Subject: Replacement joint reducers for our handling robots

We run several thousand handling robots in our own plants and overhaul them in our own workshops. We need a precision gear reducer for one arm joint, which also carries the arm. It comes greased, without motor, brake or encoder. We would take 5,000 a year, at no more than 900 euros each.

Rated output is 167 N m at 15 rpm, with 412 N m at every start and stop and 833 N m in a collision. The arm adds 882 N m of tilting moment and 3,920 N of thrust. Our controllers are set for 141:1. Lost motion may not exceed 1 arcmin, and we expect 6,000 hours at rated load. Our fitters must be able to open a unit, change bearings and seals, and close it again.

It must fit the joints as they stand. The housing has a 123 H7 bore and sixteen M6 threads on a 134 mm circle; some housings also get two dowels, drilled at fitting. There is room for 160 mm across and 25 mm of depth behind the bolting seat. The arm's face lies 43.5 mm in front of that seat, with a 105 mm register and six M10 bolts: two opposite each other on a 65 mm circle, and four on a 75 mm circle, 35 degrees to either side of those two. Mass limit: 5.5 kg.

The motor is a 700 W servo, 2.2 N m at 3,000 rpm and three times that briefly. Its 19 x 35 mm keyed shaft starts 65 mm behind the seat. The motor plate has a seal for a 30 mm shaft, 34 mm behind the seat. Arm and motor plate close the grease space; the running gap at the output is yours. Cables pass outside.

We understand that you turn, mill, grind, cut gears, press sheet metal and harden in house, and buy castings, forgings, mouldings, sintered parts and bearings from outside.

## Design

**What one arcminute allows**

The motor has torque to spare: 167 / 141 = 1.18 N m against 2.2, so even 54% efficiency would do. At 15 rpm it turns at 2,115 rpm. The hard demands are lost motion, the 833 N m collision, and an arm that hangs on the gearbox.

A planetary gearbox fails on lost motion. Its last stage stands undivided at the output, and 0.06 mm of tooth play at a radius of 40 mm is already 5 arcmin. A strain wave gear has the precision, but its thin flexing cup carries the whole collision, and the customer pays for each cup. I choose a cycloid stage, where many hardened contacts share the load.

A single cycloid stage at 141:1 needs about 142 pins. On a 104 mm circle that is a pitch of 2.3 mm, too fine for useful pins. So I put a spur stage in front, driving cranks that push discs round 40 pins. With the case held and the carrier as output, the ratio is 1 + 40 x gear / pinion. For 141 the gears must stand at 3.5:1, so I take 12 and 42 teeth of module 1, which a stock hob cuts. Profile shift brings the centres to 27.5 mm. The spur stage's play now counts little: 0.06 mm at 21 mm is 10 arcmin at the crank, and a fortieth of that, 0.25, at the output.

The output bolts settle the number of cranks. The gears lie in 45 mm pockets in the output face, and three such pockets would run into the M10 holes. Two fit on the line between the bolt groups. The two gears also load the pinion from opposite sides, so its side forces cancel and it needs no bearing beyond the motor's.

**Forty pins and two discs**

The pins are 3.995 mm in diameter and lie half sunk in 4 mm grooves. Each disc has 39 lobes and a throw of 0.9 mm. Two discs run opposed for balance. With an odd number of lobes, the second is the same piece turned half round. I relieve the profile by a radial shift of 0.042 and an offset of 0.030, which frees the tips by 0.012 while the flanks stay nearly closed. At rated torque I estimate 850 N on the worst pin, to be confirmed by test. Clear of the pin's end radius a disc bears on 8.55 mm, and on a 2 mm radius that gives about 1,350 MPa, which calls for hardened and ground steel on both sides. The discs are forged in 16MnCr5, milled, carburised, and ground on faces, bores and lobes. The pins are 100Cr6, headed from wire, hardened and ground.

In a collision each disc passes 417 N m. Through two cranks at 27.5 mm that is 7.6 kN each. The pins' side push, 417 / 0.0351 m shared by two, adds 5.9 kN at the worst angle, so 13.5 kN in all. Eighteen 3 mm needles on a 20 mm eccentric have a static rating of about 14.5 kN. That is only 7% over, with the pins' radial push left out, so it isn't shown to be enough.

The cranks are turned from 16MnCr5 bar and run in tapered roller bearings of 12 x 28 x 10. If the front bearing took all 13.5 kN, 6 mm from the shoulder, the 12 mm journal would see about 480 MPa in bending, before notch and fatigue at its 0.5 mm fillet, which I have yet to calculate. Both cranks must be in step. An index flat at the rear end times throws and spline, and one topped spline tooth lets each gear go on in one position only. The gears are hobbed in time with their splined bores.

**Carrying the arm**

A separate output bearing in front of the gearbox would add about 20 mm. The room allows 68.5 mm in all, and 20 mm of nearly solid iron 123 mm across weighs 1.7 kg. Instead two angular contact ball bearings, 94 x 116 x 11, stand on either side of the pins and close the ends of their grooves. I mount them back to back with 40 degrees of contact. Their middles are 29 mm apart, but the load lines meet the axis 117 mm apart, so the tilting moment puts 882 / 0.117 = 7.5 kN on each. Face to face the spread would be 59 mm and the load double.

The output carrier reaches through the discs with two posts to a rear flange, so each crank is held at both ends. The disc windows clear the posts by 1.5 mm, of which the orbit uses 0.9. Half the collision torque crosses the joint at the post ends. Four M8 class 12.9 screws at 37 N m clamp with about 23 kN each. At a radius of 30 mm and a friction of 0.15 they hold 414 N m, no more than the load, so two 6 mm dowels back them up. Part of the tilting moment crosses this joint as well.

**What 900 euros decides**

Case, carrier and rear flange are sand cast in ductile iron. Cutting the posts from solid would turn four fifths of their 20 mm length into chips. The forty grooves are broached in one pass instead of being ground singly, and the bearing seats are then ground centred on them. Carrier and flange are reamed and ground screwed together, and stay a pair. Washers and preload spacer are stamped from C45 and ground.

The pinion is turned from 16MnCr5 and hobbed. Its 30 mm hub takes the motor shaft with a key and two M5 set screws, and the motor plate's seal runs on its hardened land. Bearings, shims, circlips, screws, dowels and the 105 x 118 x 6 FKM lip seal are bought. No cable or hose enters the unit; the pinion fills the centre.

**Closing it and opening it again**

The front circlips go into the carrier from its output side. It then stands on its output face and takes the shims, cups and main bearing, then the case. Cranks, needles, discs, washers and cones are built up at the bench and lowered in as one set. The pins slide into their grooves. The rear flange follows with spacer and bearing, then dowels, screws, rear cups, shims and circlips. The unit is turned over for the gears and the seal. The pinion comes in on the motor.

To open it, the fitter takes off the gears, pulls the dowels by their threads and removes the screws. Screws in four M3 jacking threads press on the spacer and lift the flange out of its bearing. The rear main bearing's outer ring, whose lip holds the discs in, the front one's inner ring and the crank cones have no such help; they must be pulled by their tracks, so only new ones go back.

**Check against the brief**

- Ratio 141:1: met exactly.
- Fit: met. The flange is 145 mm across, the body reaches 21.5 mm behind the seat, and the arm's face is at 43.5 mm. The 123 h7 spigot, 105 h6 register and bolt holes match, with two 5 mm pilot holes for the dowels. The pinion hub goes on through the motor plate, its land under the seal.
- Mass: met, 4.7 kg nominal and about 5 with the pinion, against 5.5. The rest is more than the grease can weigh; its kind and fill aren't set yet.
- Rated and start-stop torque: the motor suffices (412 / 141 = 2.9 N m against 6.6); the gearing is to be tested.
- 833 N m: to be tested. The needles have about 7% in hand; if the radial push takes it, each set needs more needles.
- Tilt and thrust: to be tested, at the bearings and at the post joint, where slip under torque and tilt together must first be worked out.
- Lost motion: to be tested. Play adds up to 0.75 arcmin (lobes 0.2, splines 0.3, spur stage 0.25), and elastic give brings my estimate to about 0.95. Errors of the gear teeth must still be added.
- 6,000 hours: to be tested. I estimate 9,700 for the needles; crank and main bearings need their own sums.
- Repair: jacking threads are drawn to take the rear flange off; closing again within 1 arcmin, and pulling the main bearings' rings and the crank cones, to be tested.
- 900 euros: not costed. Iron castings, broached grooves, one disc design and stock hobs serve it.

Three weak spots stay open. The 0.004 mm positions are finer than broaching and grinding hold every time, so pieces must be measured and matched, and pins and needles chosen by grade; a rebuild needs the same care, and we must ask whether the customer's fitters can give it. Main bearings, crank bearings and seal are special sizes, so the customer must stock them, and hasn't yet agreed. Grinding the lobes with a plain wheel takes about 70 minutes a disc, 11,700 hours a year, and weighs on the price; it must be costed before release.

design.py (build123d, millimetres) builds the pieces and their assembly, and ends with product, the parts list, where each made piece names the folder of its shop programs. Its other words: bodies: what moves as one, the first standing still; joins: how the copies of a body hold; joints: a tree, each at 0 in the pose drawn; flexible: thin and springy; loops: pins that close a linkage; couples: gears, screws, belts and cables; order: each copy with the way it comes from, and how far; show: about six seconds of the product at work; stands: false if it is held, hung or bolted down; mounted: what a wall, door or bench holds; hosted: borne by the machine named in part_of; part_of: the larger machine; yearly: how many are made in a year; spec: the ratings, loads, sizes and flows of such a product; tools: tool points with their payload; tolerances: datums, sizes and fits that matter, by piece. Part 1 of 2:

FILE: design.py
"""RV cycloidal joint reducer, frame 20E: 167 N m at 141 : 1, greased, without motor, brake or encoder."""
from math import acos, cos, degrees, hypot, pi, radians, sin, tan

from build123d import *


# Levels above the rear face
LENGTH = 65
CASE_TOP = 59
CASE_BOTTOM = 10.5
FLANGE_TOP = 40.5
FLANGE_BOTTOM = 21.5
BAND_TOP = 40  # the band of pin grooves
BAND_BOTTOM = 22
BAND_MIDDLE = (BAND_BOTTOM + BAND_TOP) / 2
WASHER_T = 1
CARRIER_BOTTOM = BAND_TOP + WASHER_T
POST_END = BAND_BOTTOM - WASHER_T
LEAD_IN = 0.5
EDGE = 0.3
PRESS = 0.02  # interference of the main bearings' rings
LIGHT_PRESS = 0.01  # of the crank bearings' cones and cups, and of the dowels

FLANGE_D = 145
SPIGOT_D = 123
SPIGOT_TOP = 49
SPIGOT_FILLET = 0.5
RIM_D = 122.4
BOLT_CIRCLE = 134
BOLTS = 16
BOLT_HOLE = 6.6
PILOT_HOLE = 5
SPARE_ANGLE = 3.5 * 360 / BOLTS
PILOT_ANGLE = 4.5 * 360 / BOLTS

# Lip seal: it closes the running gap only; the host's arm and motor plate close the grease space
SEAL_D = 118
SEAL_W = 6
SEAL_SEAT = CASE_TOP - SEAL_W
SEAL_HEEL_D = 106.6
SEAL_RIBS = 24
SEAL_RIB_R = 56.2
SEAL_RIB = (2.2, 0.5, 0.2)  # long, wide, high
SEAL_WALL = 1.4
SEAL_SQUEEZE = 0.6  # of the lip on the boss
SEAL_GRIP = 0.15  # of the rubber jacket in the case
SEAL_LIP_Z = 1.6
SEAL_SPRING_D = 1.6

# Main bearings, angular contact, back to back
MAIN_BORE = 94
MAIN_D = 116
MAIN_W = 11
MAIN_BALL = 6.35
MAIN_BALLS = 44
MAIN_PITCH_R = (MAIN_BORE + MAIN_D) / 4
MAIN_LAND_D = 107
MAIN_LIP_D = 103
MAIN_LIP_T = 1.2
MAIN_CAGE = (1.2, 2.6)  # thick, high
MAIN_CAGE_Z = 8.3
MAIN_SHOULDER_D = 102.5
SPACER_T = 1
SPACER_BORE = 94.8
FRONT_SHOULDER = BAND_TOP + MAIN_W
REAR_SHOULDER = BAND_BOTTOM - MAIN_W - SPACER_T

# Jacking threads under the spacer: they lift the rear flange out of its bearing, which stays in the case
JACKS = 4
JACK_THREAD = 3
JACK_DRILL = 2.5
JACK_R = 49.2

BOSS_D = 105
BOSS_CHAMFER = 0.8
OUTPUT_THREAD = 10
OUTPUT_SINK = 10.6
OUTPUT_DEPTH = 16
OUTPUT_DRILL = 8.5
OUTPUT_DRILL_DEPTH = 20
OUTPUT_MIDDLE_R = 32.5
OUTPUT_SIDE_R = 37.5
OUTPUT_SIDE_ANGLE = 35
POCKET_D = 45
POCKET_FLOOR = 55  # under the gears
MOUTH_D = 38
MOUTH_FLOOR = 62
RECESS_D = 35
CENTRE_BORE = 22

# Posts, carrier screws and dowels
POST_INNER_R = 20
POST_OUTER_R = 38
POST_HALF_ANGLE = 42
POST_CORNER = 8
SCREW_D = 8
SCREW_LENGTH = 25
SCREW_HEAD_D = 13
SCREW_KEY = 6
SCREW_R = 30
SCREW_ANGLE = 25
SCREW_HOLE = 9
SCREW_COUNTERBORE = 14.5
SCREW_SEAT = 9
SCREW_THREAD_DEPTH = 16
SCREW_DRILL = 6.8
SCREW_DRILL_DEPTH = 19
DOWEL_D = 6
DOWEL_LENGTH = 24
DOWEL_HOLE = DOWEL_D - LIGHT_PRESS
DOWEL_THREAD = (4, 6)  # for the puller: size, depth
DOWEL_CORE = (3.3, 10)
DOWEL_FLAT = 0.1  # lets the air out of the blind hole
DOWEL_DEPTH = 10
DOWEL_REAM_DEPTH = 11
DOWEL_DRILL = 5.8
DOWEL_DRILL_DEPTH = 13
DOWEL_PLACES = [(0, 27), (0, -31)]  # unequal, so that the rear flange fits one way only

# Cycloid stage
PINS = 40
LOBES = PINS - 1
PIN_CIRCLE = 104
GROOVE_D = 4
PIN_PLAY = 0.005  # of the middle grade in its groove
PIN_D = GROOVE_D - PIN_PLAY
PIN_LENGTH = 17.8
SEATED_R = (PIN_CIRCLE + PIN_PLAY) / 2  # the pins lie on the bottoms of their grooves, and the lobes are made to meet them there
THROW = 0.9
DISC_T = 8.9
DISC_GAP = 0.05
PROFILE_SHIFT = 0.042  # radial shift and even offset: with the middle grade of pin, 0.012 free at the tips and 0.001 at the flanks
PROFILE_OFFSET = 0.03
LOBE_PITCH = 360 / LOBES
INFLECTION = LOBE_PITCH / 8  # below it a flank runs straight into the root
ROOT_R = 1.6  # the roots lie clear of the pins, and the grinding wheel runs out in them
WINDOW_GAP = THROW + 0.6
DISC_CENTRE_HOLE = 23
CLAMP_HOLE = 5.5  # holds the disc while its lobes are cut, and lets grease through
CLAMP_R = 41.5
CLAMP_ANGLE = 30
INDEX_HOLE = 3  # marks the end that has a root on the crank line: toward crank 1 on the front disc, toward crank 2 on the rear one
INDEX_ANGLE = 45

# Crankshafts and their bearings
CRANK_R = 27.5
CRANK_TOP = 63.5
CRANK_BOTTOM = 8
JOURNAL_D = 12
JOURNAL_TOP = 48.5
JOURNAL_FILLET = 0.5
ECCENTRIC_D = 20
NEEDLE_D = 3  # in grades of 0.001, chosen to each bore and eccentric for no play
NEEDLES = 18
NEEDLE_W = 8.6
NEEDLE_RIM = (2.2, 0.7)  # wide, high
NEEDLE_BAR = (0.8, 0.9)  # thick, wide
DISC_BORE = ECCENTRIC_D + 2 * NEEDLE_D
WASHER_D = 23.5
WASHER_BORE = 13
CUP_D = 28
CUP_SEAT_D = CUP_D - LIGHT_PRESS
TAPER_W = 10
SHIM_T = 0.5
SHIM_BORE = 20
CENTRE_HOLE_D = 3.2
CENTRE_DRILL = 1.6
CENTRE_DEPTH = 3

# Timing. The index flat, the spline's master tooth, the hub's master space and one gear tooth lie in line on +Y.
# Spline and throws are cut from the flat, and a gear's teeth from its master space, each within 0.05 degrees.
INDEX_FLAT = 4
INDEX_FLAT_L = 3
MASTER_TOOTH = 5.45  # this tooth is topped; only it enters the hub's shallow space, so a gear goes on in one position
MASTER_SPACE = MASTER_TOOTH + 0.1
THROW_ANGLE = 36  # of the front eccentric from +X

# Inside a tapered bearing, whose tracks and rollers meet in one apex
TAPER_ROLLERS = 15
TAPER_APEX = 53
CUP_ANGLE = 14
CUP_FROM = 2
ROLLER_ANGLE = 1.9
ROLLER_FROM = 45.5
ROLLER_TO = 52
CONE_W = 9.5
BIG_RIB = (10, 1.4)  # radius, height
SMALL_RIB = (8.6, 8.6)
TAPER_CAGE = (0.5, 1.8)  # thick, high
TRACK_PLAY = 0.01
TRACK_BITE = 0.15  # rolling elements, cage and inner ring are drawn as one piece

# Bore circlips DIN 472 28 x 1.2
BORE_CLIP_T = 1.2
BORE_GROOVE_D = 29.4
BORE_GROOVE_W = 1.3
BORE_CLIP_BACK = 2.9
BORE_CLIP_OFFSET = 0.6
BORE_LUG_R = 11.8
BORE_LUG_D = 4.2
BORE_LUG_HOLE = 2
BORE_LUG_ANGLE = 20
BORE_CLIP_GAP = 12
FRONT_CLIP = CARRIER_BOTTOM + TAPER_W + SHIM_T
FRONT_GROOVE = FRONT_CLIP + BORE_CLIP_T - BORE_GROOVE_W
REAR_GROOVE = POST_END - TAPER_W - SHIM_T - BORE_CLIP_T

# Spur stage, ISO 1328 grade 7
PRESSURE_ANGLE = 20
MODULE = 1
BACKLASH = 0.03  # off each gear
GEAR_TEETH = 42
GEAR_SHIFT = 0.1
GEAR_D = 44.2
GEAR_W = 5.5
GEAR_BOTTOM = 56
HUB_RECESS_D = 23
HUB_RECESS = 0.5
PINION_TEETH = 12
PINION_SHIFT = 0.43
PINION_D = 14.8
RATIO = 1 + PINS * GEAR_TEETH / PINION_TEETH

# Crank spline JIS D 2001 12 x 10 x 1, with circlips GB 894.1 12 x 1
SPLINE_MODULE = 1
SPLINE_TEETH = 10
SPLINE_SHIFT = 1.05  # a full-depth hob, set out and thinned, gives the standard's root of 9.6
SPLINE_THINNING = 0.18
SPLINE_D = 11.8
SPLINE_START = 54
NECK_D = 9.4  # the hob runs out in it
NECK_BOTTOM = 51.2
SPLINE_PLAY = 0.02  # a sliding fit: the shaft's spline stays soft, and hubs are sorted to it after the quench, for 0.01 to 0.02
HUB_MINOR_D = 10
HUB_MAJOR_D = 12.2
CLIP_T = 1
CLIP_GROOVE_D = SPLINE_D - 0.5  # the standard's depth, taken from the spline's tips
CLIP_GROOVE_W = 1.1
CLIP_BACK = 1.7
CLIP_OFFSET = 0.35
CLIP_LUG = (4, 3, 0.9)  # long, wide, corner
CLIP_LUG_R = 6.6
CLIP_HOLE_R = 7.2
CLIP_HOLE = 1.5
CLIP_LUG_ANGLE = 30
CLIP_GAP = 19
UPPER_CLIP = GEAR_BOTTOM + GEAR_W - HUB_RECESS
LOWER_CLIP = GEAR_BOTTOM - CLIP_T
LOWER_GROOVE = GEAR_BOTTOM - CLIP_GROOVE_W

# Input pinion, supplied loose and drawn in its working place
PINION_TOP = 62
PINION_W = 7.5
PINION_NECK_D = 10.2
PINION_SHANK_D = 16
PINION_SHANK_TOP = 36
PINION_CONE_L = 4

# Its hub stands behind the rear face: bore 19 H7 and keyway DIN 6885 for a servo shaft 19 x 35, hardened land 30 h8 for the motor plate's seal
PINION_HUB_D = 30
PINION_HUB_TOP = -2
PINION_HUB_L = 36
PINION_BOTTOM = PINION_HUB_TOP - PINION_HUB_L
PINION_FILLET = 1.5
MOTOR_BORE = 19
MOTOR_BORE_L = 30
MOTOR_DRILL = 18
MOTOR_BORE_END = PINION_BOTTOM + MOTOR_BORE_L
KEY_W = 6
KEY_TOP = 12.3
KEY_RELIEF_D = 26
KEY_RELIEF_W = 3
KEY_END = MOTOR_BORE_END - KEY_RELIEF_W
SET_SCREW_D = 5
SET_SCREW_L = 5
SET_SCREW_KEY = (2.5, 2)  # across flats, deep
SET_SCREW_DRILL = 4.2
SET_SCREW_Z = PINION_BOTTOM + 10
SET_SCREW_ANGLES = (135, 225)  # from the keyway
LAND_BOTTOM = SET_SCREW_Z + SET_SCREW_D  # the seal runs above it; below it the hub stays soft for its threads

# Ratings, in N m and N; the motor is the host's 700 W servo
RATED_TORQUE = 167
PEAK_TORQUE = 412
SHOCK_TORQUE = 833
TILT = 882
THRUST = 3920
MOTOR_TORQUE = 2.2
# Backlash at the output of a matched set, under 1 arcmin: lobes 0.2, splines 0.3, spur stage 0.25, crank bearings none

RISE = -PINION_BOTTOM  # of the rear face above the floor
OUTPUT_TURN = 3
CASE_TURN = OUTPUT_TURN + (THROW_ANGLE - 360) / PINS
CLIP_TURNS = (21, 33)
SEAL_TURN = 7

ON_FLOOR = (Align.CENTER, Align.CENTER, Align.MIN)
BEYOND_Y = (Align.CENTER, Align.MIN, Align.MIN)
OVER = Rot(180, 0, 0)


def polar(r, angle):
    return r * cos(radians(angle)), r * sin(radians(angle))


CRANK_PLACES = [(CRANK_R, 0), (-CRANK_R, 0)]
OUTPUT_PLACES = [polar(r, row + angle) for row in (90, 270)
                 for r, angle in ((OUTPUT_SIDE_R, -OUTPUT_SIDE_ANGLE), (OUTPUT_MIDDLE_R, 0), (OUTPUT_SIDE_R, OUTPUT_SIDE_ANGLE))]
SCREW_PLACES = [polar(SCREW_R, row + side * SCREW_ANGLE) for row in (90, 270) for side in (-1, 1)]
JACK_PLACES = [polar(JACK_R, (k + 0.5) * 360 / JACKS) for k in range(JACKS)]
CLAMP_PLACES = [polar(CLAMP_R, row + side * CLAMP_ANGLE) for row in (0, 180) for side in (-1, 1)]
INDEX_PLACE = polar(CLAMP_R, INDEX_ANGLE)
GROOVE_PLACES = [polar(PIN_CIRCLE / 2, k * 360 / PINS) for k in range(PINS)]
PIN_PLACES = [polar(SEATED_R, k * 360 / PINS) for k in range(PINS)]
SET_SCREW_AXES = [Pos(0, 0, SET_SCREW_Z) * Rot(0, 0, angle) * Rot(0, 90, 0) for angle in SET_SCREW_ANGLES]
FRONT_THROW, REAR_THROW = polar(THROW, THROW_ANGLE), polar(-THROW, THROW_ANGLE)


def at_level(places, z):
    return [(x, y, z) for x, y in places]


def half_section(points):
    """The face through (radius, height) points that is revolved about Z."""
    with BuildSketch(Plane.XZ) as section:
        with BuildLine():
            Polyline(points, close=True)
        make_face()
    return section.sketch


def drilled(d, depth, point_angle=140):
    """A blind hole with the drill's point, going up from the origin."""
    with BuildPart() as hole:
        revolve(half_section([(0, 0), (d / 2, 0), (d / 2, depth), (0, depth + d / 2 / tan(radians(point_angle / 2)))]), Axis.Z)
    return hole.part


def centre_hole():
    """A 60 degree centre, going up from the origin."""
    with BuildPart() as hole:
        add(drilled(CENTRE_DRILL, CENTRE_DEPTH, 118))
        Cone(CENTRE_HOLE_D / 2, CENTRE_DRILL / 2, (CENTRE_HOLE_D - CENTRE_DRILL) / 2 / tan(radians(30)), align=ON_FLOOR)
    return hole.part


def all_round(line, count):
    """The face inside one pitch of an outline, repeated round Z."""
    return Face(Wire([edge.rotate(Axis.Z, k * 360 / count) for k in range(count) for edge in line.edges()]))


def half_tooth(r, module, teeth, shift, backlash):
    """Half the angle that an involute tooth covers at radius r."""
    alpha = radians(PRESSURE_ANGLE)
    base_r = module * teeth / 2 * cos(alpha)
    roll = acos(min(base_r / r, 1))
    thickness = module * (pi / 2 + 2 * shift * tan(alpha)) - backlash
    return degrees(thickness / (module * teeth) + tan(alpha) - alpha - tan(roll) + roll)


def toothed(module, teeth, shift, tip_d, backlash, root_d=None):
    """An involute outline with a tooth on +X."""
    root_r = root_d / 2 if root_d else module * (teeth / 2 + shift - 1.25)
    start_r = max(root_r, module * teeth / 2 * cos(radians(PRESSURE_ANGLE)))
    radii = [start_r + (tip_d / 2 - start_r) * (k / 5) ** 1.5 for k in range(6)]
    flank = [(r, half_tooth(r, module, teeth, shift, backlash)) for r in radii]
    pitch, foot, tip = 360 / teeth, flank[0][1], flank[-1][1]
    with BuildLine() as tooth:
        for side in (-1, 1):
            Spline([polar(r, side * angle) for r, angle in flank])
            if start_r > root_r:
                Line(polar(root_r, side * foot), polar(start_r, side * foot))
        CenterArc((0, 0), tip_d / 2, -tip, 2 * tip)
        CenterArc((0, 0), root_r, foot, pitch - 2 * foot)
    return all_round(tooth, teeth)


def lobe_point(angle, stand_off=0):
    """A point of the relieved cycloid, or of a curve that stands off it; a root lies on +X."""
    t, r = radians(angle), SEATED_R - PROFILE_SHIFT
    x, y = r * cos(t) - THROW * cos(PINS * t), r * sin(t) - THROW * sin(PINS * t)
    nx, ny = r * cos(t) - THROW * PINS * cos(PINS * t), r * sin(t) - THROW * PINS * sin(PINS * t)
    inward = (PIN_D / 2 - PROFILE_OFFSET - stand_off) / hypot(nx, ny)
    return x - nx * inward, y - ny * inward


def root_arc():
    """The centre of the root on +X, and where its arc meets the straight foot of a flank."""
    point = Vector(lobe_point(INFLECTION))
    normal = Vector(lobe_point(INFLECTION, 1)) - point
    centre = Vector((point.dot(normal) + ROOT_R) / normal.X, 0)
    return centre, centre - normal * ROOT_R


def cycloid():
    centre, foot = root_arc()
    other_foot = Vector(foot.X, -foot.Y)
    with BuildLine() as lobe:
        ThreePointArc(other_foot, centre - Vector(ROOT_R, 0), foot)
        crown = Spline([lobe_point(INFLECTION + (LOBE_PITCH - 2 * INFLECTION) * k / 24) for k in range(25)])
        Line(foot, crown @ 0)
        Line(crown @ 1, other_foot.rotate(Axis.Z, LOBE_PITCH))
    return all_round(lobe, LOBES)


def posts(grow=0):
    """The two posts' sections; grown, they are the windows of a disc."""
    with BuildSketch() as sectors:
        Circle(POST_OUTER_R)
        Circle(POST_INNER_R, mode=Mode.SUBTRACT)
        with PolarLocations(0, 2):
            Polygon((0, 0), polar(BOSS_D, POST_HALF_ANGLE - 90), polar(BOSS_D, 90 - POST_HALF_ANGLE), align=None, mode=Mode.SUBTRACT)
        fillet(sectors.vertices(), POST_CORNER)
        if grow:
            offset(amount=grow)
    return sectors.sketch


def crank_bore(bottom, top, groove):
    """The seat of a bearing cup, with its circlip groove and a lead-in at each end."""
    r, deep = CUP_SEAT_D / 2, BORE_GROOVE_D / 2
    with BuildPart() as bore:
        revolve(half_section([
            (0, bottom), (r + EDGE, bottom), (r, bottom + EDGE), (r, groove), (deep, groove), (deep, groove + BORE_GROOVE_W),
            (r, groove + BORE_GROOVE_W), (r, top - EDGE), (r + EDGE, top), (0, top)]), Axis.Z)
    return bore.part


def make_case():
    flange, spigot, rim, seal, seat, band = (d / 2 for d in (FLANGE_D, SPIGOT_D, RIM_D, SEAL_D, MAIN_D - PRESS, PIN_CIRCLE))
    with BuildPart() as case:
        revolve(half_section([
            (seat + LEAD_IN, CASE_BOTTOM), (spigot - LEAD_IN, CASE_BOTTOM), (spigot, CASE_BOTTOM + LEAD_IN), (spigot, FLANGE_BOTTOM),
            (flange - LEAD_IN, FLANGE_BOTTOM), (flange, FLANGE_BOTTOM + LEAD_IN), (flange, FLANGE_TOP - EDGE), (flange - EDGE, FLANGE_TOP),
            (spigot, FLANGE_TOP), (spigot, SPIGOT_TOP - LEAD_IN), (rim, SPIGOT_TOP), (rim, CASE_TOP - EDGE), (rim - EDGE, CASE_TOP),
            (seal + EDGE, CASE_TOP), (seal, CASE_TOP - LEAD_IN), (seal, SEAL_SEAT), (seat + EDGE, SEAL_SEAT), (seat, SEAL_SEAT - LEAD_IN),
            (seat, BAND_TOP), (band, BAND_TOP), (band, BAND_BOTTOM), (seat, BAND_BOTTOM), (seat, CASE_BOTTOM + LEAD_IN)]), Axis.Z)
        fillet(case.edges().filter_by_position(Axis.Z, FLANGE_TOP - 0.01, FLANGE_TOP + 0.01).sort_by(SortBy.LENGTH)[0], SPIGOT_FILLET)
        with Locations(GROOVE_PLACES):
            Hole(GROOVE_D / 2)
        with Locations((0, 0, FLANGE_TOP)):
            with PolarLocations(BOLT_CIRCLE / 2, BOLTS):
                CounterSinkHole(BOLT_HOLE / 2, BOLT_HOLE / 2 + EDGE, counter_sink_angle=90)
            with PolarLocations(BOLT_CIRCLE / 2, 2, SPARE_ANGLE):
                CounterSinkHole(BOLT_HOLE / 2, BOLT_HOLE / 2 + EDGE, counter_sink_angle=90)
            with PolarLocations(BOLT_CIRCLE / 2, 2, PILOT_ANGLE):
                CounterSinkHole(PILOT_HOLE / 2, PILOT_HOLE / 2 + EDGE, counter_sink_angle=90)
    return case.part


def make_output_carrier():
    boss, seat, bore = BOSS_D / 2, (MAIN_BORE + PRESS) / 2, CENTRE_BORE / 2
    with BuildPart() as carrier:
        revolve(half_section([
            (bore, CARRIER_BOTTOM), (seat - LEAD_IN, CARRIER_BOTTOM), (seat, CARRIER_BOTTOM + LEAD_IN), (seat, FRONT_SHOULDER),
            (boss - EDGE, FRONT_SHOULDER), (boss, FRONT_SHOULDER + EDGE), (boss, LENGTH - BOSS_CHAMFER), (boss - BOSS_CHAMFER, LENGTH),
            (MOUTH_D / 2 + EDGE, LENGTH), (MOUTH_D / 2, LENGTH - EDGE), (MOUTH_D / 2, MOUTH_FLOOR), (RECESS_D / 2, MOUTH_FLOOR), (RECESS_D / 2, POCKET_FLOOR),
            (bore + LEAD_IN, POCKET_FLOOR), (bore, POCKET_FLOOR - LEAD_IN)]), Axis.Z)
        with BuildSketch(Plane.XY.offset(POST_END)):  # posts
            add(posts())
        extrude(amount=CARRIER_BOTTOM - POST_END)
        with Locations(at_level(CRANK_PLACES, LENGTH)):
            CounterSinkHole(POCKET_D / 2, POCKET_D / 2 + EDGE, LENGTH - POCKET_FLOOR, 90)
        with Locations(CRANK_PLACES):
            add(crank_bore(CARRIER_BOTTOM, POCKET_FLOOR, FRONT_GROOVE), mode=Mode.SUBTRACT)
        with Locations(at_level(OUTPUT_PLACES, LENGTH)):
            CounterSinkHole(OUTPUT_THREAD / 2, OUTPUT_SINK / 2, OUTPUT_DEPTH, 90)
            add(drilled(OUTPUT_DRILL, OUTPUT_DRILL_DEPTH), rotation=(180, 0, 0), mode=Mode.SUBTRACT)
        with Locations(at_level(SCREW_PLACES, POST_END)):
            Cylinder(SCREW_D / 2, SCREW_THREAD_DEPTH, align=ON_FLOOR, mode=Mode.SUBTRACT)
            add(drilled(SCREW_DRILL, SCREW_DRILL_DEPTH), mode=Mode.SUBTRACT)
            Cone(SCREW_D / 2 + EDGE, SCREW_D / 2, EDGE, align=ON_FLOOR, mode=Mode.SUBTRACT)
        with Locations(at_level(DOWEL_PLACES, POST_END)):
            Cylinder(DOWEL_HOLE / 2, DOWEL_REAM_DEPTH, align=ON_FLOOR, mode=Mode.SUBTRACT)
            add(drilled(DOWEL_DRILL, DOWEL_DRILL_DEPTH), mode=Mode.SUBTRACT)
            Cone(DOWEL_HOLE / 2 + EDGE, DOWEL_HOLE / 2, EDGE, align=ON_FLOOR, mode=Mode.SUBTRACT)
    return carrier.part


def make_rear_flange():
    boss, seat, bore = BOSS_D / 2, (MAIN_BORE + PRESS) / 2, CENTRE_BORE / 2
    with BuildPart() as flange:
        revolve(half_section([
            (bore + LEAD_IN, 0), (boss - BOSS_CHAMFER, 0), (boss, BOSS_CHAMFER), (boss, REAR_SHOULDER - EDGE), (boss - EDGE, REAR_SHOULDER),
            (seat, REAR_SHOULDER), (seat, POST_END - LEAD_IN), (seat - LEAD_IN, POST_END), (bore, POST_END), (bore, LEAD_IN)]), Axis.Z)
        with Locations(CRANK_PLACES):
            add(crank_bore(0, POST_END, REAR_GROOVE), mode=Mode.SUBTRACT)
        with Locations(Plane.XY.rotated((180, 0, 0))):
            with Locations(SCREW_PLACES):
                CounterBoreHole(SCREW_HOLE / 2, SCREW_COUNTERBORE / 2, SCREW_SEAT)
        with Locations(JACK_PLACES):
            Hole(JACK_THREAD / 2)
        with Locations(DOWEL_PLACES):
            Hole(DOWEL_HOLE / 2)
            Cone(DOWEL_HOLE / 2 + EDGE, DOWEL_HOLE / 2, EDGE, align=ON_FLOOR, mode=Mode.SUBTRACT)
    return flange.part


def make_cycloid_disc():
    with BuildPart() as disc:
        extrude(cycloid(), DISC_T, dir=(0, 0, 1))  # flanks and tips are ground after hardening, true to the crank bores
        extrude(posts(WINDOW_GAP), DISC_T, dir=(0, 0, 1), mode=Mode.SUBTRACT)
        Hole(DISC_CENTRE_HOLE / 2)
        with Locations(CRANK_PLACES):
            Hole(DISC_BORE / 2)
        with Locations(CLAMP_PLACES):
            Hole(CLAMP_HOLE / 2)
        with Locations(INDEX_PLACE):
            Hole(INDEX_HOLE / 2)
        chamfer([e for e in disc.edges().filter_by(GeomType.CIRCLE) if abs(e.radius - DISC_BORE / 2) < 0.01], EDGE)
    return disc.part


def make_ring_pin():  # sorted in grades of 0.001; the grade chosen sets the play of the discs
    with BuildPart() as pin:
        Cylinder(PIN_D / 2, PIN_LENGTH, align=ON_FLOOR)
        fillet(pin.edges().filter_by(GeomType.CIRCLE), EDGE)
    return pin.part


def make_crankshaft():
    journal, tip, groove = (JOURNAL_D + LIGHT_PRESS) / 2, SPLINE_D / 2, CLIP_GROOVE_D / 2
    with BuildPart() as crank:
        revolve(half_section([
            (0, CRANK_BOTTOM), (journal - LEAD_IN, CRANK_BOTTOM), (journal, CRANK_BOTTOM + LEAD_IN), (journal, JOURNAL_TOP),
            (NECK_D / 2, NECK_BOTTOM), (NECK_D / 2, SPLINE_START), (tip, SPLINE_START),
            (tip, LOWER_GROOVE), (groove, LOWER_GROOVE), (groove, GEAR_BOTTOM), (tip, GEAR_BOTTOM),
            (tip, UPPER_CLIP), (groove, UPPER_CLIP), (groove, UPPER_CLIP + CLIP_GROOVE_W), (tip, UPPER_CLIP + CLIP_GROOVE_W),
            (tip, CRANK_TOP - EDGE), (tip - EDGE, CRANK_TOP), (0, CRANK_TOP)]), Axis.Z)
        with Locations((*FRONT_THROW, BAND_MIDDLE), (*REAR_THROW, BAND_BOTTOM)):  # eccentrics
            Cylinder(ECCENTRIC_D / 2, BAND_TOP - BAND_MIDDLE, align=ON_FLOOR)
        for shoulder in (BAND_BOTTOM, BAND_TOP):
            chamfer(crank.edges().filter_by_position(Axis.Z, shoulder - 0.01, shoulder + 0.01).sort_by(SortBy.LENGTH)[-1], EDGE)
            fillet(crank.edges().filter_by_position(Axis.Z, shoulder - 0.01, shoulder + 0.01).sort_by(SortBy.LENGTH)[0], JOURNAL_FILLET)
        with BuildSketch(Plane.XY.offset(SPLINE_START)):
            Circle(JOURNAL_D)
            add(toothed(SPLINE_MODULE, SPLINE_TEETH, SPLINE_SHIFT, HUB_MAJOR_D, SPLINE_THINNING + SPLINE_PLAY), rotation=180 / SPLINE_TEETH, mode=Mode.SUBTRACT)
        extrude(amount=CRANK_TOP - SPLINE_START, mode=Mode.SUBTRACT)
        with Locations((0, MASTER_TOOTH, SPLINE_START)):  # master tooth
            Box(JOURNAL_D, JOURNAL_D, CRANK_TOP - SPLINE_START, align=BEYOND_Y, mode=Mode.SUBTRACT)
        with Locations((0, INDEX_FLAT, CRANK_BOTTOM)):  # index flat
            Box(JOURNAL_D, JOURNAL_D, INDEX_FLAT_L, align=BEYOND_Y, mode=Mode.SUBTRACT)
        with Locations(Pos(0, 0, CRANK_TOP) * OVER, Pos(0, 0, CRANK_BOTTOM)):
            add(centre_hole(), mode=Mode.SUBTRACT)
    return crank.part


def hub_spline():
    """The splined bore of a crank gear, with its shallow master space on +Y."""
    with BuildSketch() as spline:
        add(toothed(SPLINE_MODULE, SPLINE_TEETH, SPLINE_SHIFT, HUB_MAJOR_D, SPLINE_THINNING, HUB_MINOR_D), rotation=180 / SPLINE_TEETH)
        with Locations((0, MASTER_SPACE)):
            Rectangle(HUB_MAJOR_D, HUB_MAJOR_D, align=BEYOND_Y[:2], mode=Mode.SUBTRACT)
    return spline.sketch


def make_crank_gear():
    with BuildPart() as gear:
        with BuildSketch():
            add(toothed(MODULE, GEAR_TEETH, GEAR_SHIFT, GEAR_D, BACKLASH), rotation=180 / GEAR_TEETH)
            add(hub_spline(), mode=Mode.SUBTRACT)
        extrude(amount=GEAR_W)
        with Locations((0, 0, GEAR_W - HUB_RECESS)):
            Cylinder(HUB_RECESS_D / 2, HUB_RECESS, align=ON_FLOOR, mode=Mode.SUBTRACT)
    return gear.part


def make_input_pinion():
    hub, shank, neck, tip, bore, relief = (d / 2 for d in (PINION_HUB_D, PINION_SHANK_D, PINION_NECK_D, PINION_D, MOTOR_BORE, KEY_RELIEF_D))
    teeth_from = PINION_TOP - PINION_W
    with BuildPart() as pinion:
        revolve(half_section([
            (bore + LEAD_IN, PINION_BOTTOM), (hub - LEAD_IN, PINION_BOTTOM), (hub, PINION_BOTTOM + LEAD_IN),
            (hub, PINION_HUB_TOP - 4 * LEAD_IN), (hub - 2 * LEAD_IN, PINION_HUB_TOP), (shank, PINION_HUB_TOP), (shank, PINION_SHANK_TOP),
            (neck, PINION_SHANK_TOP + PINION_CONE_L), (neck, teeth_from - PINION_CONE_L), (tip, teeth_from), (tip, PINION_TOP - LEAD_IN), (tip - LEAD_IN, PINION_TOP),
            (0, PINION_TOP), (0, MOTOR_BORE_END), (relief, MOTOR_BORE_END), (relief, KEY_END), (bore, KEY_END), (bore, PINION_BOTTOM + LEAD_IN)]), Axis.Z)
        fillet(pinion.edges().filter_by_position(Axis.Z, PINION_HUB_TOP - 0.01, PINION_HUB_TOP + 0.01).sort_by(SortBy.LENGTH)[0], PINION_FILLET)
        with BuildSketch(Plane.XY.offset(teeth_from - PINION_CONE_L)):
            Circle(PINION_D)
            add(toothed(MODULE, PINION_TEETH, PINION_SHIFT, PINION_D + 0.1, BACKLASH), mode=Mode.SUBTRACT)
        extrude(amount=PINION_W + PINION_CONE_L, mode=Mode.SUBTRACT)
        with Locations((0, 0, PINION_BOTTOM)):
            add(drilled(MOTOR_DRILL, MOTOR_BORE_L), mode=Mode.SUBTRACT)
            Box(KEY_TOP, KEY_W, KEY_END - PINION_BOTTOM, align=(Align.MIN, Align.CENTER, Align.MIN), mode=Mode.SUBTRACT)
        with Locations(SET_SCREW_AXES):
            Cylinder(SET_SCREW_D / 2, PINION_HUB_D, align=ON_FLOOR, mode=Mode.SUBTRACT)
        with Locations(Pos(0, 0, PINION_TOP) * OVER):
            add(centre_hole(), mode=Mode.SUBTRACT)
    return pinion.part


def flat_ring(bore, d, thickness):
    with BuildPart() as ring:
        Cylinder(d / 2, thickness, align=ON_FLOOR)
        Hole(bore / 2)
    return ring.part


def make_crank_washer():  # guides a needle cage
    return flat_ring(WASHER_BORE, WASHER_D, WASHER_T)


def make_preload_spacer():  # graded to preload the main bearings, from the measured stack
    return flat_ring(SPACER_BORE, MAIN_SHOULDER_D, SPACER_T)


def make_crank_shim():  # DIN 988, graded: the front one centres a crank on the discs, the rear one preloads its bearings
    return flat_ring(SHIM_BORE, CUP_D - 0.1, SHIM_T)


def ring_section(r, z, size):
    """A rectangle about a radius and a height, to be revolved."""
    with BuildSketch(Plane.XZ) as section:
        with Locations((r, z)):
            Rectangle(*size)
    return section.sketch


def make_main_outer_ring():  # its lip traps the pins
    outer, land, lip, middle, track = MAIN_D / 2, MAIN_LAND_D / 2, MAIN_LIP_D / 2, MAIN_W / 2, MAIN_BALL / 2 + TRACK_PLAY
    with BuildPart() as ring:
        revolve(half_section([
            (lip, 0), (outer - LEAD_IN, 0), (outer, LEAD_IN), (outer, MAIN_W - EDGE), (outer - EDGE, MAIN_W), (MAIN_PITCH_R + track + EDGE, MAIN_W),
            (MAIN_PITCH_R + track - EDGE, middle), (land, middle), (land, MAIN_LIP_T + EDGE), (lip, MAIN_LIP_T)]), Axis.Z)
        with Locations((0, 0, middle)):
            Torus(MAIN_PITCH_R, track, mode=Mode.SUBTRACT)
    return ring.part


def make_main_inner_ring():  # with its balls and cage; its face guides a disc
    bore, shoulder, middle, track = MAIN_BORE / 2, MAIN_SHOULDER_D / 2, MAIN_W / 2, MAIN_BALL / 2 - TRACK_BITE
    with BuildPart() as ring:
        revolve(half_section([
            (bore + EDGE, 0), (MAIN_PITCH_R - track - EDGE, 0), (MAIN_PITCH_R - track + EDGE, middle), (shoulder, middle),
            (shoulder, MAIN_W), (bore + LEAD_IN, MAIN_W), (bore, MAIN_W - LEAD_IN), (bore, EDGE)]), Axis.Z)
        with Locations((0, 0, middle)):
            Torus(MAIN_PITCH_R, track, mode=Mode.SUBTRACT)
            with PolarLocations(MAIN_PITCH_R, MAIN_BALLS):
                Sphere(MAIN_BALL / 2, rotation=(0, 0, 180))
        revolve(ring_section(MAIN_PITCH_R, MAIN_CAGE_Z, MAIN_CAGE), Axis.Z)
    return ring.part


def track_r(angle, z):
    return (TAPER_APEX - z) * tan(radians(angle))


def make_crank_bearing_cup():
    outer = CUP_D / 2
    with BuildPart() as cup:
        revolve(half_section([
            (track_r(CUP_ANGLE, CUP_FROM) + TRACK_PLAY, CUP_FROM), (outer - EDGE, CUP_FROM), (outer, CUP_FROM + EDGE), (outer, TAPER_W - EDGE),
            (outer - EDGE, TAPER_W), (track_r(CUP_ANGLE, TAPER_W) + TRACK_PLAY, TAPER_W)]), Axis.Z)
    return cup.part


def make_crank_bearing_cone():  # with its rollers and cage
    bore, lean, taper = JOURNAL_D / 2, CUP_ANGLE - ROLLER_ANGLE, tan(radians(ROLLER_ANGLE))
    track = [(track_r(lean - ROLLER_ANGLE, z) + TRACK_BITE, z) for _, z in (BIG_RIB, SMALL_RIB)]
    cage_z = CONE_W - TAPER_CAGE[1] / 2
    with BuildPart() as cone:
        revolve(half_section([
            (bore + LEAD_IN, 0), (BIG_RIB[0], 0), BIG_RIB, *track, SMALL_RIB, (SMALL_RIB[0], CONE_W),
            (bore + EDGE, CONE_W), (bore, CONE_W - EDGE), (bore, LEAD_IN)]), Axis.Z)
        with PolarLocations(0, TAPER_ROLLERS):
            with Locations(Location((0, 0, TAPER_APEX), (0, 180 - lean, 0)) * Pos(0, 0, ROLLER_FROM)):
                Cone(ROLLER_FROM * taper, ROLLER_TO * taper, ROLLER_TO - ROLLER_FROM, align=ON_FLOOR)
        revolve(ring_section(track_r(lean, cage_z) + TAPER_CAGE[0], cage_z, TAPER_CAGE), Axis.Z)
    return cone.part


def make_needle_set():  # needles and cage as one piece
    pitch_r, rim = (ECCENTRIC_D + NEEDLE_D) / 2, NEEDLE_RIM[1]
    with BuildPart() as needles:
        for z in (rim / 2, NEEDLE_W - rim / 2):
            revolve(ring_section(pitch_r, z, NEEDLE_RIM), Axis.Z)
        with Locations((0, 0, rim)):
            with PolarLocations(pitch_r, NEEDLES):
                Cylinder(NEEDLE_D / 2, NEEDLE_W - 2 * rim, align=ON_FLOOR)
            with PolarLocations(pitch_r + LEAD_IN, NEEDLES, 180 / NEEDLES):
                Box(*NEEDLE_BAR, NEEDLE_W - 2 * rim, align=ON_FLOOR)
    return needles.part


def make_lip_seal():  # rubber, steel shell and spring as one piece
    shaft, heel, outer, web = BOSS_D / 2, SEAL_HEEL_D / 2, SEAL_D / 2 + SEAL_GRIP, SEAL_W - SEAL_WALL
    back = heel + SEAL_WALL - EDGE
    with BuildPart() as seal:
        revolve(half_section([
            (outer - EDGE, 0), (outer, LEAD_IN), (outer, SEAL_W - EDGE), (outer - EDGE, SEAL_W), (heel, SEAL_W), (heel, 2 * SEAL_LIP_Z),
            (shaft - SEAL_SQUEEZE, SEAL_LIP_Z), (heel, LEAD_IN), (back, LEAD_IN), (back, web), (outer - SEAL_WALL, web), (outer - SEAL_WALL, 0)]), Axis.Z)
        with Locations((0, 0, SEAL_LIP_Z + EDGE)):  # garter spring
            Torus(back + EDGE, SEAL_SPRING_D / 2)
        with Locations((0, 0, SEAL_W)):
            with PolarLocations(SEAL_RIB_R, SEAL_RIBS):
                Box(*SEAL_RIB, align=ON_FLOOR)
    return seal.part


def make_gear_circlip():
    inner = CLIP_GROOVE_D / 2
    with BuildPart() as clip:
        with BuildSketch():
            with Locations((-CLIP_OFFSET, 0)):
                Circle(inner + CLIP_BACK - CLIP_OFFSET)
            with Locations(Rot(0, 0, CLIP_LUG_ANGLE), Rot(0, 0, -CLIP_LUG_ANGLE)):
                with Locations((CLIP_LUG_R, 0)):
                    RectangleRounded(*CLIP_LUG)
                with Locations((CLIP_HOLE_R, 0)):
                    Circle(CLIP_HOLE / 2, mode=Mode.SUBTRACT)
            Circle(inner, mode=Mode.SUBTRACT)
            Polygon((0, 0), polar(CLIP_GROOVE_D, -CLIP_GAP), polar(CLIP_GROOVE_D, CLIP_GAP), align=None, mode=Mode.SUBTRACT)
        extrude(amount=CLIP_T)
    return clip.part


def make_bore_circlip():
    outer = BORE_GROOVE_D / 2
    with BuildPart() as clip:
        with BuildSketch():
            Circle(outer)
            with Locations((BORE_CLIP_OFFSET, 0)):
                Circle(outer - BORE_CLIP_BACK + BORE_CLIP_OFFSET, mode=Mode.SUBTRACT)
            with Locations(polar(BORE_LUG_R, BORE_LUG_ANGLE), polar(BORE_LUG_R, -BORE_LUG_ANGLE)):
                Circle(BORE_LUG_D / 2)
                Circle(BORE_LUG_HOLE / 2, mode=Mode.SUBTRACT)
            Polygon((0, 0), polar(BORE_GROOVE_D, -BORE_CLIP_GAP), polar(BORE_GROOVE_D, BORE_CLIP_GAP), align=None, mode=Mode.SUBTRACT)
        extrude(amount=BORE_CLIP_T)
    return clip.part


def make_carrier_screw():  # class 12.9, tightened to 37 N m with thread lock
    with BuildPart() as screw:
        Cylinder(SCREW_HEAD_D / 2, SCREW_D, align=ON_FLOOR)
        Cylinder(SCREW_D / 2, SCREW_LENGTH, align=(Align.CENTER, Align.CENTER, Align.MAX))
        ends = screw.edges().sort_by(Axis.Z)
        chamfer([ends[0], ends[-1]], LEAD_IN)
        with BuildSketch(Plane.XY.offset(SCREW_D)):
            RegularPolygon(SCREW_KEY / 2, 6, major_radius=False)
        extrude(amount=-SCREW_D / 2, mode=Mode.SUBTRACT)
    return screw.part


def make_set_screw():  # ISO 4026, locks the pinion on the motor shaft
    with BuildPart() as screw:
        Cylinder(SET_SCREW_D / 2, SET_SCREW_L, align=(Align.CENTER, Align.CENTER, Align.MAX))
        chamfer(screw.edges().sort_by(Axis.Z)[0], 2 * EDGE)
        with BuildSketch():
            RegularPolygon(SET_SCREW_KEY[0] / 2, 6, major_radius=False)
        extrude(amount=-SET_SCREW_KEY[1], mode=Mode.SUBTRACT)
    return screw.part


def make_dowel():  # ISO 8735
    with BuildPart() as dowel:
        Cylinder(DOWEL_D / 2, DOWEL_LENGTH, align=ON_FLOOR)
        chamfer(dowel.edges().filter_by(GeomType.CIRCLE), LEAD_IN)
        Cylinder(DOWEL_THREAD[0] / 2, DOWEL_THREAD[1], align=ON_FLOOR, mode=Mode.SUBTRACT)
        add(drilled(*DOWEL_CORE, 118), mode=Mode.SUBTRACT)
        with Locations((DOWEL_D - DOWEL_FLAT, 0)):
            Box(DOWEL_D, DOWEL_D, DOWEL_LENGTH, align=ON_FLOOR, mode=Mode.SUBTRACT)
    return dowel.part

# Places
ON_AXIS = Pos(0, 0, RISE)
ON_CASE = ON_AXIS * Rot(0, 0, CASE_TURN)
ON_CARRIER = ON_AXIS * Rot(0, 0, OUTPUT_TURN)
ON_CRANKS = [ON_CARRIER * Pos(x, y) for x, y in CRANK_PLACES]
DISC_SEATS = [Pos(*FRONT_THROW, BAND_TOP - DISC_GAP - DISC_T), Pos(*REAR_THROW, BAND_BOTTOM + DISC_GAP)]
MAIN_SEATS = [Pos(0, 0, BAND_TOP), Pos(0, 0, BAND_BOTTOM) * OVER]
TAPER_SEATS = [Pos(0, 0, CARRIER_BOTTOM), Pos(0, 0, POST_END) * OVER]

if __name__ == "__main__":
    disc, pin, crank, gear, washer = make_cycloid_disc(), make_ring_pin(), make_crankshaft(), make_crank_gear(), make_crank_washer()
    outer_ring, inner_ring, cup, cone = make_main_outer_ring(), make_main_inner_ring(), make_crank_bearing_cup(), make_crank_bearing_cone()
    needles, shim, gear_clip, bore_clip = make_needle_set(), make_crank_shim(), make_gear_circlip(), make_bore_circlip()
    screw, set_screw, dowel = make_carrier_screw(), make_set_screw(), make_dowel()
    assembly = Compound(children=[
        ON_CASE * make_case(),  # Case-1
        ON_CARRIER * make_output_carrier(),  # Output carrier-1
        ON_CARRIER * make_rear_flange(),  # Rear flange-1
        ON_CARRIER * DISC_SEATS[0] * disc,  # Cycloid disc-1
        ON_CARRIER * DISC_SEATS[1] * Rot(0, 0, 180) * disc,  # Cycloid disc-2
        *[ON_CASE * Pos(x, y, BAND_MIDDLE - PIN_LENGTH / 2) * pin for x, y in PIN_PLACES],  # Ring pin
        *[place * crank for place in ON_CRANKS],  # Crankshaft
        *[place * Pos(0, 0, GEAR_BOTTOM) * gear for place in ON_CRANKS],  # Crank gear
        ON_CARRIER * make_input_pinion(),  # Input pinion-1
        *[ON_CARRIER * axis * Pos(0, 0, MOTOR_BORE / 2 + SET_SCREW_L) * set_screw for axis in SET_SCREW_AXES],  # Set screw, thread lock
        *[place * Pos(0, 0, z) * washer for place in ON_CRANKS for z in (BAND_TOP, POST_END)],  # Crank washer
        *[place * seat * Pos(0, 0, (DISC_T - NEEDLE_W) / 2) * needles for place in ON_CRANKS for seat in DISC_SEATS],  # Needle bearing
        *[place * seat * cone for place in ON_CRANKS for seat in TAPER_SEATS],  # Crank bearing cone
        *[place * seat * cup for place in ON_CRANKS for seat in TAPER_SEATS],  # Crank bearing cup
        *[place * seat * Pos(0, 0, TAPER_W) * shim for place in ON_CRANKS for seat in TAPER_SEATS],  # Crank shim
        *[place * Pos(0, 0, z) * Rot(0, 0, 90) * bore_clip for place in ON_CRANKS for z in (FRONT_CLIP, REAR_GROOVE)],  # Bore circlip
        *[place * Pos(0, 0, z) * Rot(0, 0, turn) * gear_clip for place, turn in zip(ON_CRANKS, CLIP_TURNS) for z in (UPPER_CLIP, LOWER_CLIP)],  # Gear circlip
        *[ON_AXIS * seat * outer_ring for seat in MAIN_SEATS],  # Main bearing outer ring
        *[ON_AXIS * seat * inner_ring for seat in MAIN_SEATS],  # Main bearing inner ring
        ON_AXIS * Pos(0, 0, REAR_SHOULDER) * make_preload_spacer(),  # Preload spacer-1
        *[ON_CARRIER * Pos(x, y, SCREW_SEAT) * OVER * screw for x, y in SCREW_PLACES],  # Carrier screw, thread lock
        *[ON_CARRIER * Pos(x, y, POST_END + DOWEL_DEPTH - DOWEL_LENGTH) * dowel for x, y in DOWEL_PLACES],  # Dowel
        ON_AXIS * Pos(0, 0, SEAL_SEAT) * Rot(0, 0, SEAL_TURN) * make_lip_seal(),  # Lip seal-1
    ])


def above(place, z):
    return list((place * Pos(0, 0, z)).position)


def copies(piece, *numbers):
    return [f"{piece}-{n}" for n in numbers]


def put(names, way, travel):
    return {"put": names, "from": way, "travel": travel}


UP, DOWN = [0, 0, 1], [0, 0, -1]
GEAR_STEEL = "case-hardening steel 16MnCr5"
CARRIER_SCREWS = copies("Carrier screw, thread lock", 1, 2, 3, 4)
SET_SCREWS = copies("Set screw, thread lock", 1, 2)

# Bearings and seal are special sizes, ordered for this frame; they stand in no general catalogue
MAIN_BEARING = f"angular contact ball bearing {MAIN_BORE}x{MAIN_D}x{MAIN_W}"
CRANK_BEARING = f"tapered roller bearing {JOURNAL_D}x{CUP_D}x{TAPER_W}"

GENERAL = "ISO 2768-mK"
MATCHED = 0.004  # position of grooves, crank bores and throws, each true to its datum from one holding; pins and needles are graded to the set
MAIN_FIT = {"size": [-0.005, 0.005], "ra": 0.8}
CUP_FIT = {"size": "JS5", "position": MATCHED, "ra": 0.8}  # for cups of class 5, 0.005 under at most
DOWEL_FIT = {"size": "H7"}
GROOVE_FACE_R = (CUP_D + BORE_GROOVE_D) / 4
ON_FLANK = (root_arc()[1] + Vector(lobe_point(INFLECTION))) / 2

product = {
    "name": "RV cycloidal robot joint reducer 20E",
    "yearly": 5000,
    "part_of": "robot joint with its servo motor",
    "stands": False,
    "mounted": ["Case-1"],
    "pieces": {
        "Case": {"folder": "case", "material": "ductile iron", "finish": "bright steel"},
        "Output carrier": {"folder": "output_carrier", "material": "ductile iron", "finish": "bright steel"},
        "Rear flange": {"folder": "rear_flange", "material": "ductile iron", "finish": "bright steel"},
        "Cycloid disc": {"folder": "cycloid_disc", "material": GEAR_STEEL, "finish": "steel"},
        "Ring pin": {"folder": "ring_pin", "material": "bearing steel 100Cr6", "finish": "steel"},
        "Crankshaft": {"folder": "crankshaft", "material": GEAR_STEEL, "finish": "steel"},
        "Crank gear": {"folder": "crank_gear", "material": GEAR_STEEL, "finish": "bright steel"},
        "Input pinion": {"folder": "input_pinion", "material": GEAR_STEEL, "finish": "blackened steel"},
        "Crank washer": {"folder": "crank_washer", "material": "steel C45", "finish": "steel"},
        "Preload spacer": {"folder": "preload_spacer", "material": "steel C45", "finish": "steel"},
        "Main bearing outer ring": {"bought": MAIN_BEARING, "material": "bearing steel 100Cr6", "finish": "steel"},
        "Main bearing inner ring": {"bought": MAIN_BEARING, "material": "bearing steel 100Cr6", "finish": "steel"},
        "Crank bearing cup": {"bought": CRANK_BEARING, "material": "bearing steel 100Cr6", "finish": "steel"},
        "Crank bearing cone": {"bought": CRANK_BEARING, "material": "bearing steel 100Cr6", "finish": "steel"},
        "Needle bearing": {"bought": f"needle roller and cage bearing K{ECCENTRIC_D}x{DISC_BORE}x9, {NEEDLES} needles", "material": "bearing steel 100Cr6", "finish": "steel"},
        "Crank shim": {"bought": f"shim ring DIN 988 {SHIM_BORE}x{CUP_D}x{SHIM_T}", "material": "spring steel", "finish": "steel"},
        "Bore circlip": {"bought": "circlip DIN 472 28x1.2", "material": "spring steel", "finish": "blackened steel", "flexible": True},
        "Gear circlip": {"bought": "circlip GB 894.1 12x1", "material": "spring steel", "finish": "blackened steel", "flexible": True},
        "Carrier screw, thread lock": {"bought": f"ISO4762 M{SCREW_D}x{SCREW_LENGTH}", "finish": "blackened steel"},
        "Set screw, thread lock": {"bought": f"ISO4026 M{SET_SCREW_D}x{SET_SCREW_L}", "finish": "blackened steel"},
        "Dowel": {"bought": f"hardened pull dowel ISO 8735 {DOWEL_D}x{DOWEL_LENGTH} with air flat", "material": "bearing steel 100Cr6", "finish": "steel"},
        "Lip seal": {"bought": f"radial shaft seal {BOSS_D}x{SEAL_D}x{SEAL_W} FKM", "material": "rubber FKM", "finish": "#5e3c36 rubber"},
    },
    "bodies": {  # the pins roll in their grooves, and needle sets and washers creep round their cranks; these last two are listed with the crank that carries them
        "case": ["Case-1"],
        "carrier": ["Output carrier-1", "Rear flange-1", "Preload spacer-1", *copies("Main bearing inner ring", 1, 2), *CARRIER_SCREWS,
                    *copies("Dowel", 1, 2), *copies("Crank bearing cup", 1, 2, 3, 4), *copies("Bore circlip", 1, 2, 3, 4), *copies("Crank shim", 1, 2, 3, 4)],
        **{f"crank {n}": [f"Crankshaft-{n}", f"Crank gear-{n}",
                          *(name for piece in ("Crank washer", "Needle bearing", "Crank bearing cone", "Gear circlip") for name in copies(piece, 2 * n - 1, 2 * n))]
           for n in (1, 2)},
        "disc 1": ["Cycloid disc-1"],
        "disc 2": ["Cycloid disc-2"],
        "pinion": ["Input pinion-1", *SET_SCREWS],
    },
    "joins": [
        ["Lip seal-1", "Case-1", "press"],
        *[[ring, "Case-1", "press"] for ring in copies("Main bearing outer ring", 1, 2)],
        ["Main bearing inner ring-1", "Output carrier-1", "press"],
        ["Main bearing inner ring-2", "Rear flange-1", "press"],
        *[[pin, half, "press"] for pin in copies("Dowel", 1, 2) for half in ("Output carrier-1", "Rear flange-1")],
        *[[f"Crank bearing cone-{n}", f"Crankshaft-{(n + 1) // 2}", "press"] for n in (1, 2, 3, 4)],
        *[[f"Crank bearing cup-{n}", "Output carrier-1" if n % 2 else "Rear flange-1", "press"] for n in (1, 2, 3, 4)],
        *[[f"Gear circlip-{n}", f"Crankshaft-{(n + 1) // 2}", "snap"] for n in (1, 2, 3, 4)],
        *[[f"Bore circlip-{n}", "Output carrier-1" if n % 2 else "Rear flange-1", "snap"] for n in (1, 2, 3, 4)],
    ],
    "joints": [
        {"name": "input", "type": "hinge", "on": "case", "moves": "pinion", "at": above(ON_AXIS, SET_SCREW_Z), "axis": UP, "hosted": True},
        {"name": "output", "type": "hinge", "on": "case", "moves": "carrier", "at": above(ON_AXIS, LENGTH), "axis": UP},
        *[{"name": f"crank {n}", "type": "hinge", "on": "carrier", "moves": f"crank {n}", "at": above(place, GEAR_BOTTOM), "axis": UP}
          for n, place in enumerate(ON_CRANKS, 1)],
        *[{"name": f"disc {n}", "type": "hinge", "on": "crank 1", "moves": f"disc {n}", "at": above(ON_CRANKS[0] * seat, DISC_T / 2), "axis": UP}
          for n, seat in enumerate(DISC_SEATS, 1)],
    ],
    "loops": [{"between": [f"disc {n}", "crank 2"], "at": above(ON_CRANKS[1] * seat, DISC_T / 2), "axis": UP} for n, seat in enumerate(DISC_SEATS, 1)],
    "couples": [  # a crank turns 40 times against the carrier, and the pinion 141 times, for one turn of the output
        *[{"follows": f"crank {n}", "drive": "input", "ratio": -PINS / RATIO, "between": [f"Crank gear-{n}", "Input pinion-1"]} for n in (1, 2)],
        {"follows": "output", "drive": "crank 1", "ratio": -1 / PINS, "between": ["Cycloid disc-1", "Ring pin-3"]},
    ],
    "order": [  # the carrier stands on its output face until the rear circlips are in
        {"put": ["Output carrier-1"]},
        put(copies("Bore circlip", 1, 3), UP, 20),
        put(copies("Crank shim", 1, 3), DOWN, 35),
        put(copies("Crank bearing cup", 1, 3), DOWN, 35),
        put(["Main bearing inner ring-1", "Main bearing outer ring-1"], DOWN, 35),
        put(["Case-1"], DOWN, 45),
        {"group": "crank set", "steps": [  # at the bench, in a nest that turns both index flats one way; the cones hold the set together
            {"put": copies("Crankshaft", 1, 2)},
            *[step for side, way in ((1, UP), (2, DOWN)) for step in (
                put(copies("Needle bearing", side, side + 2), way, 35),
                put([f"Cycloid disc-{side}"], way, 35),  # its index hole toward the crank of its number
                put(copies("Crank washer", side, side + 2), way, 25),
                put(copies("Crank bearing cone", side, side + 2), way, 25))]]},
        put(["@crank set"], DOWN, 60),
        put(copies("Ring pin", *range(1, PINS + 1)), DOWN, 35),
        {"group": "rear set", "steps": [
            {"put": ["Rear flange-1"]},
            put(["Preload spacer-1"], UP, 15),
            put(["Main bearing inner ring-2", "Main bearing outer ring-2"], UP, 15)]},
        put(["@rear set"], DOWN, 20),
        put(copies("Dowel", 1, 2), DOWN, 35),
        put(CARRIER_SCREWS, DOWN, 40),
        put(copies("Crank bearing cup", 2, 4), DOWN, 25),
        put(copies("Crank shim", 2, 4), DOWN, 15),
        put(copies("Bore circlip", 2, 4), DOWN, 15),
        put(copies("Gear circlip", 2, 4), UP, 15),
        put(copies("Crank gear", 1, 2), UP, 15),  # the master teeth put them in time
        put(copies("Gear circlip", 1, 3), UP, 10),
        put(["Lip seal-1"], UP, 15),
        {"group": "input gear", "steps": [
            {"put": ["Input pinion-1"]},
            *[put([name], [*polar(1, OUTPUT_TURN + angle), 0], 10) for name, angle in zip(SET_SCREWS, SET_SCREW_ANGLES)]]},
        put(["@input gear"], DOWN, 65),
    ],
    "show": [
        {"move": {"input": 720}, "seconds": 2, "steady": True},
        {"move": {"input": 90 * RATIO}, "seconds": 2.5},
        {"move": {"input": 0}, "seconds": 2},
    ],
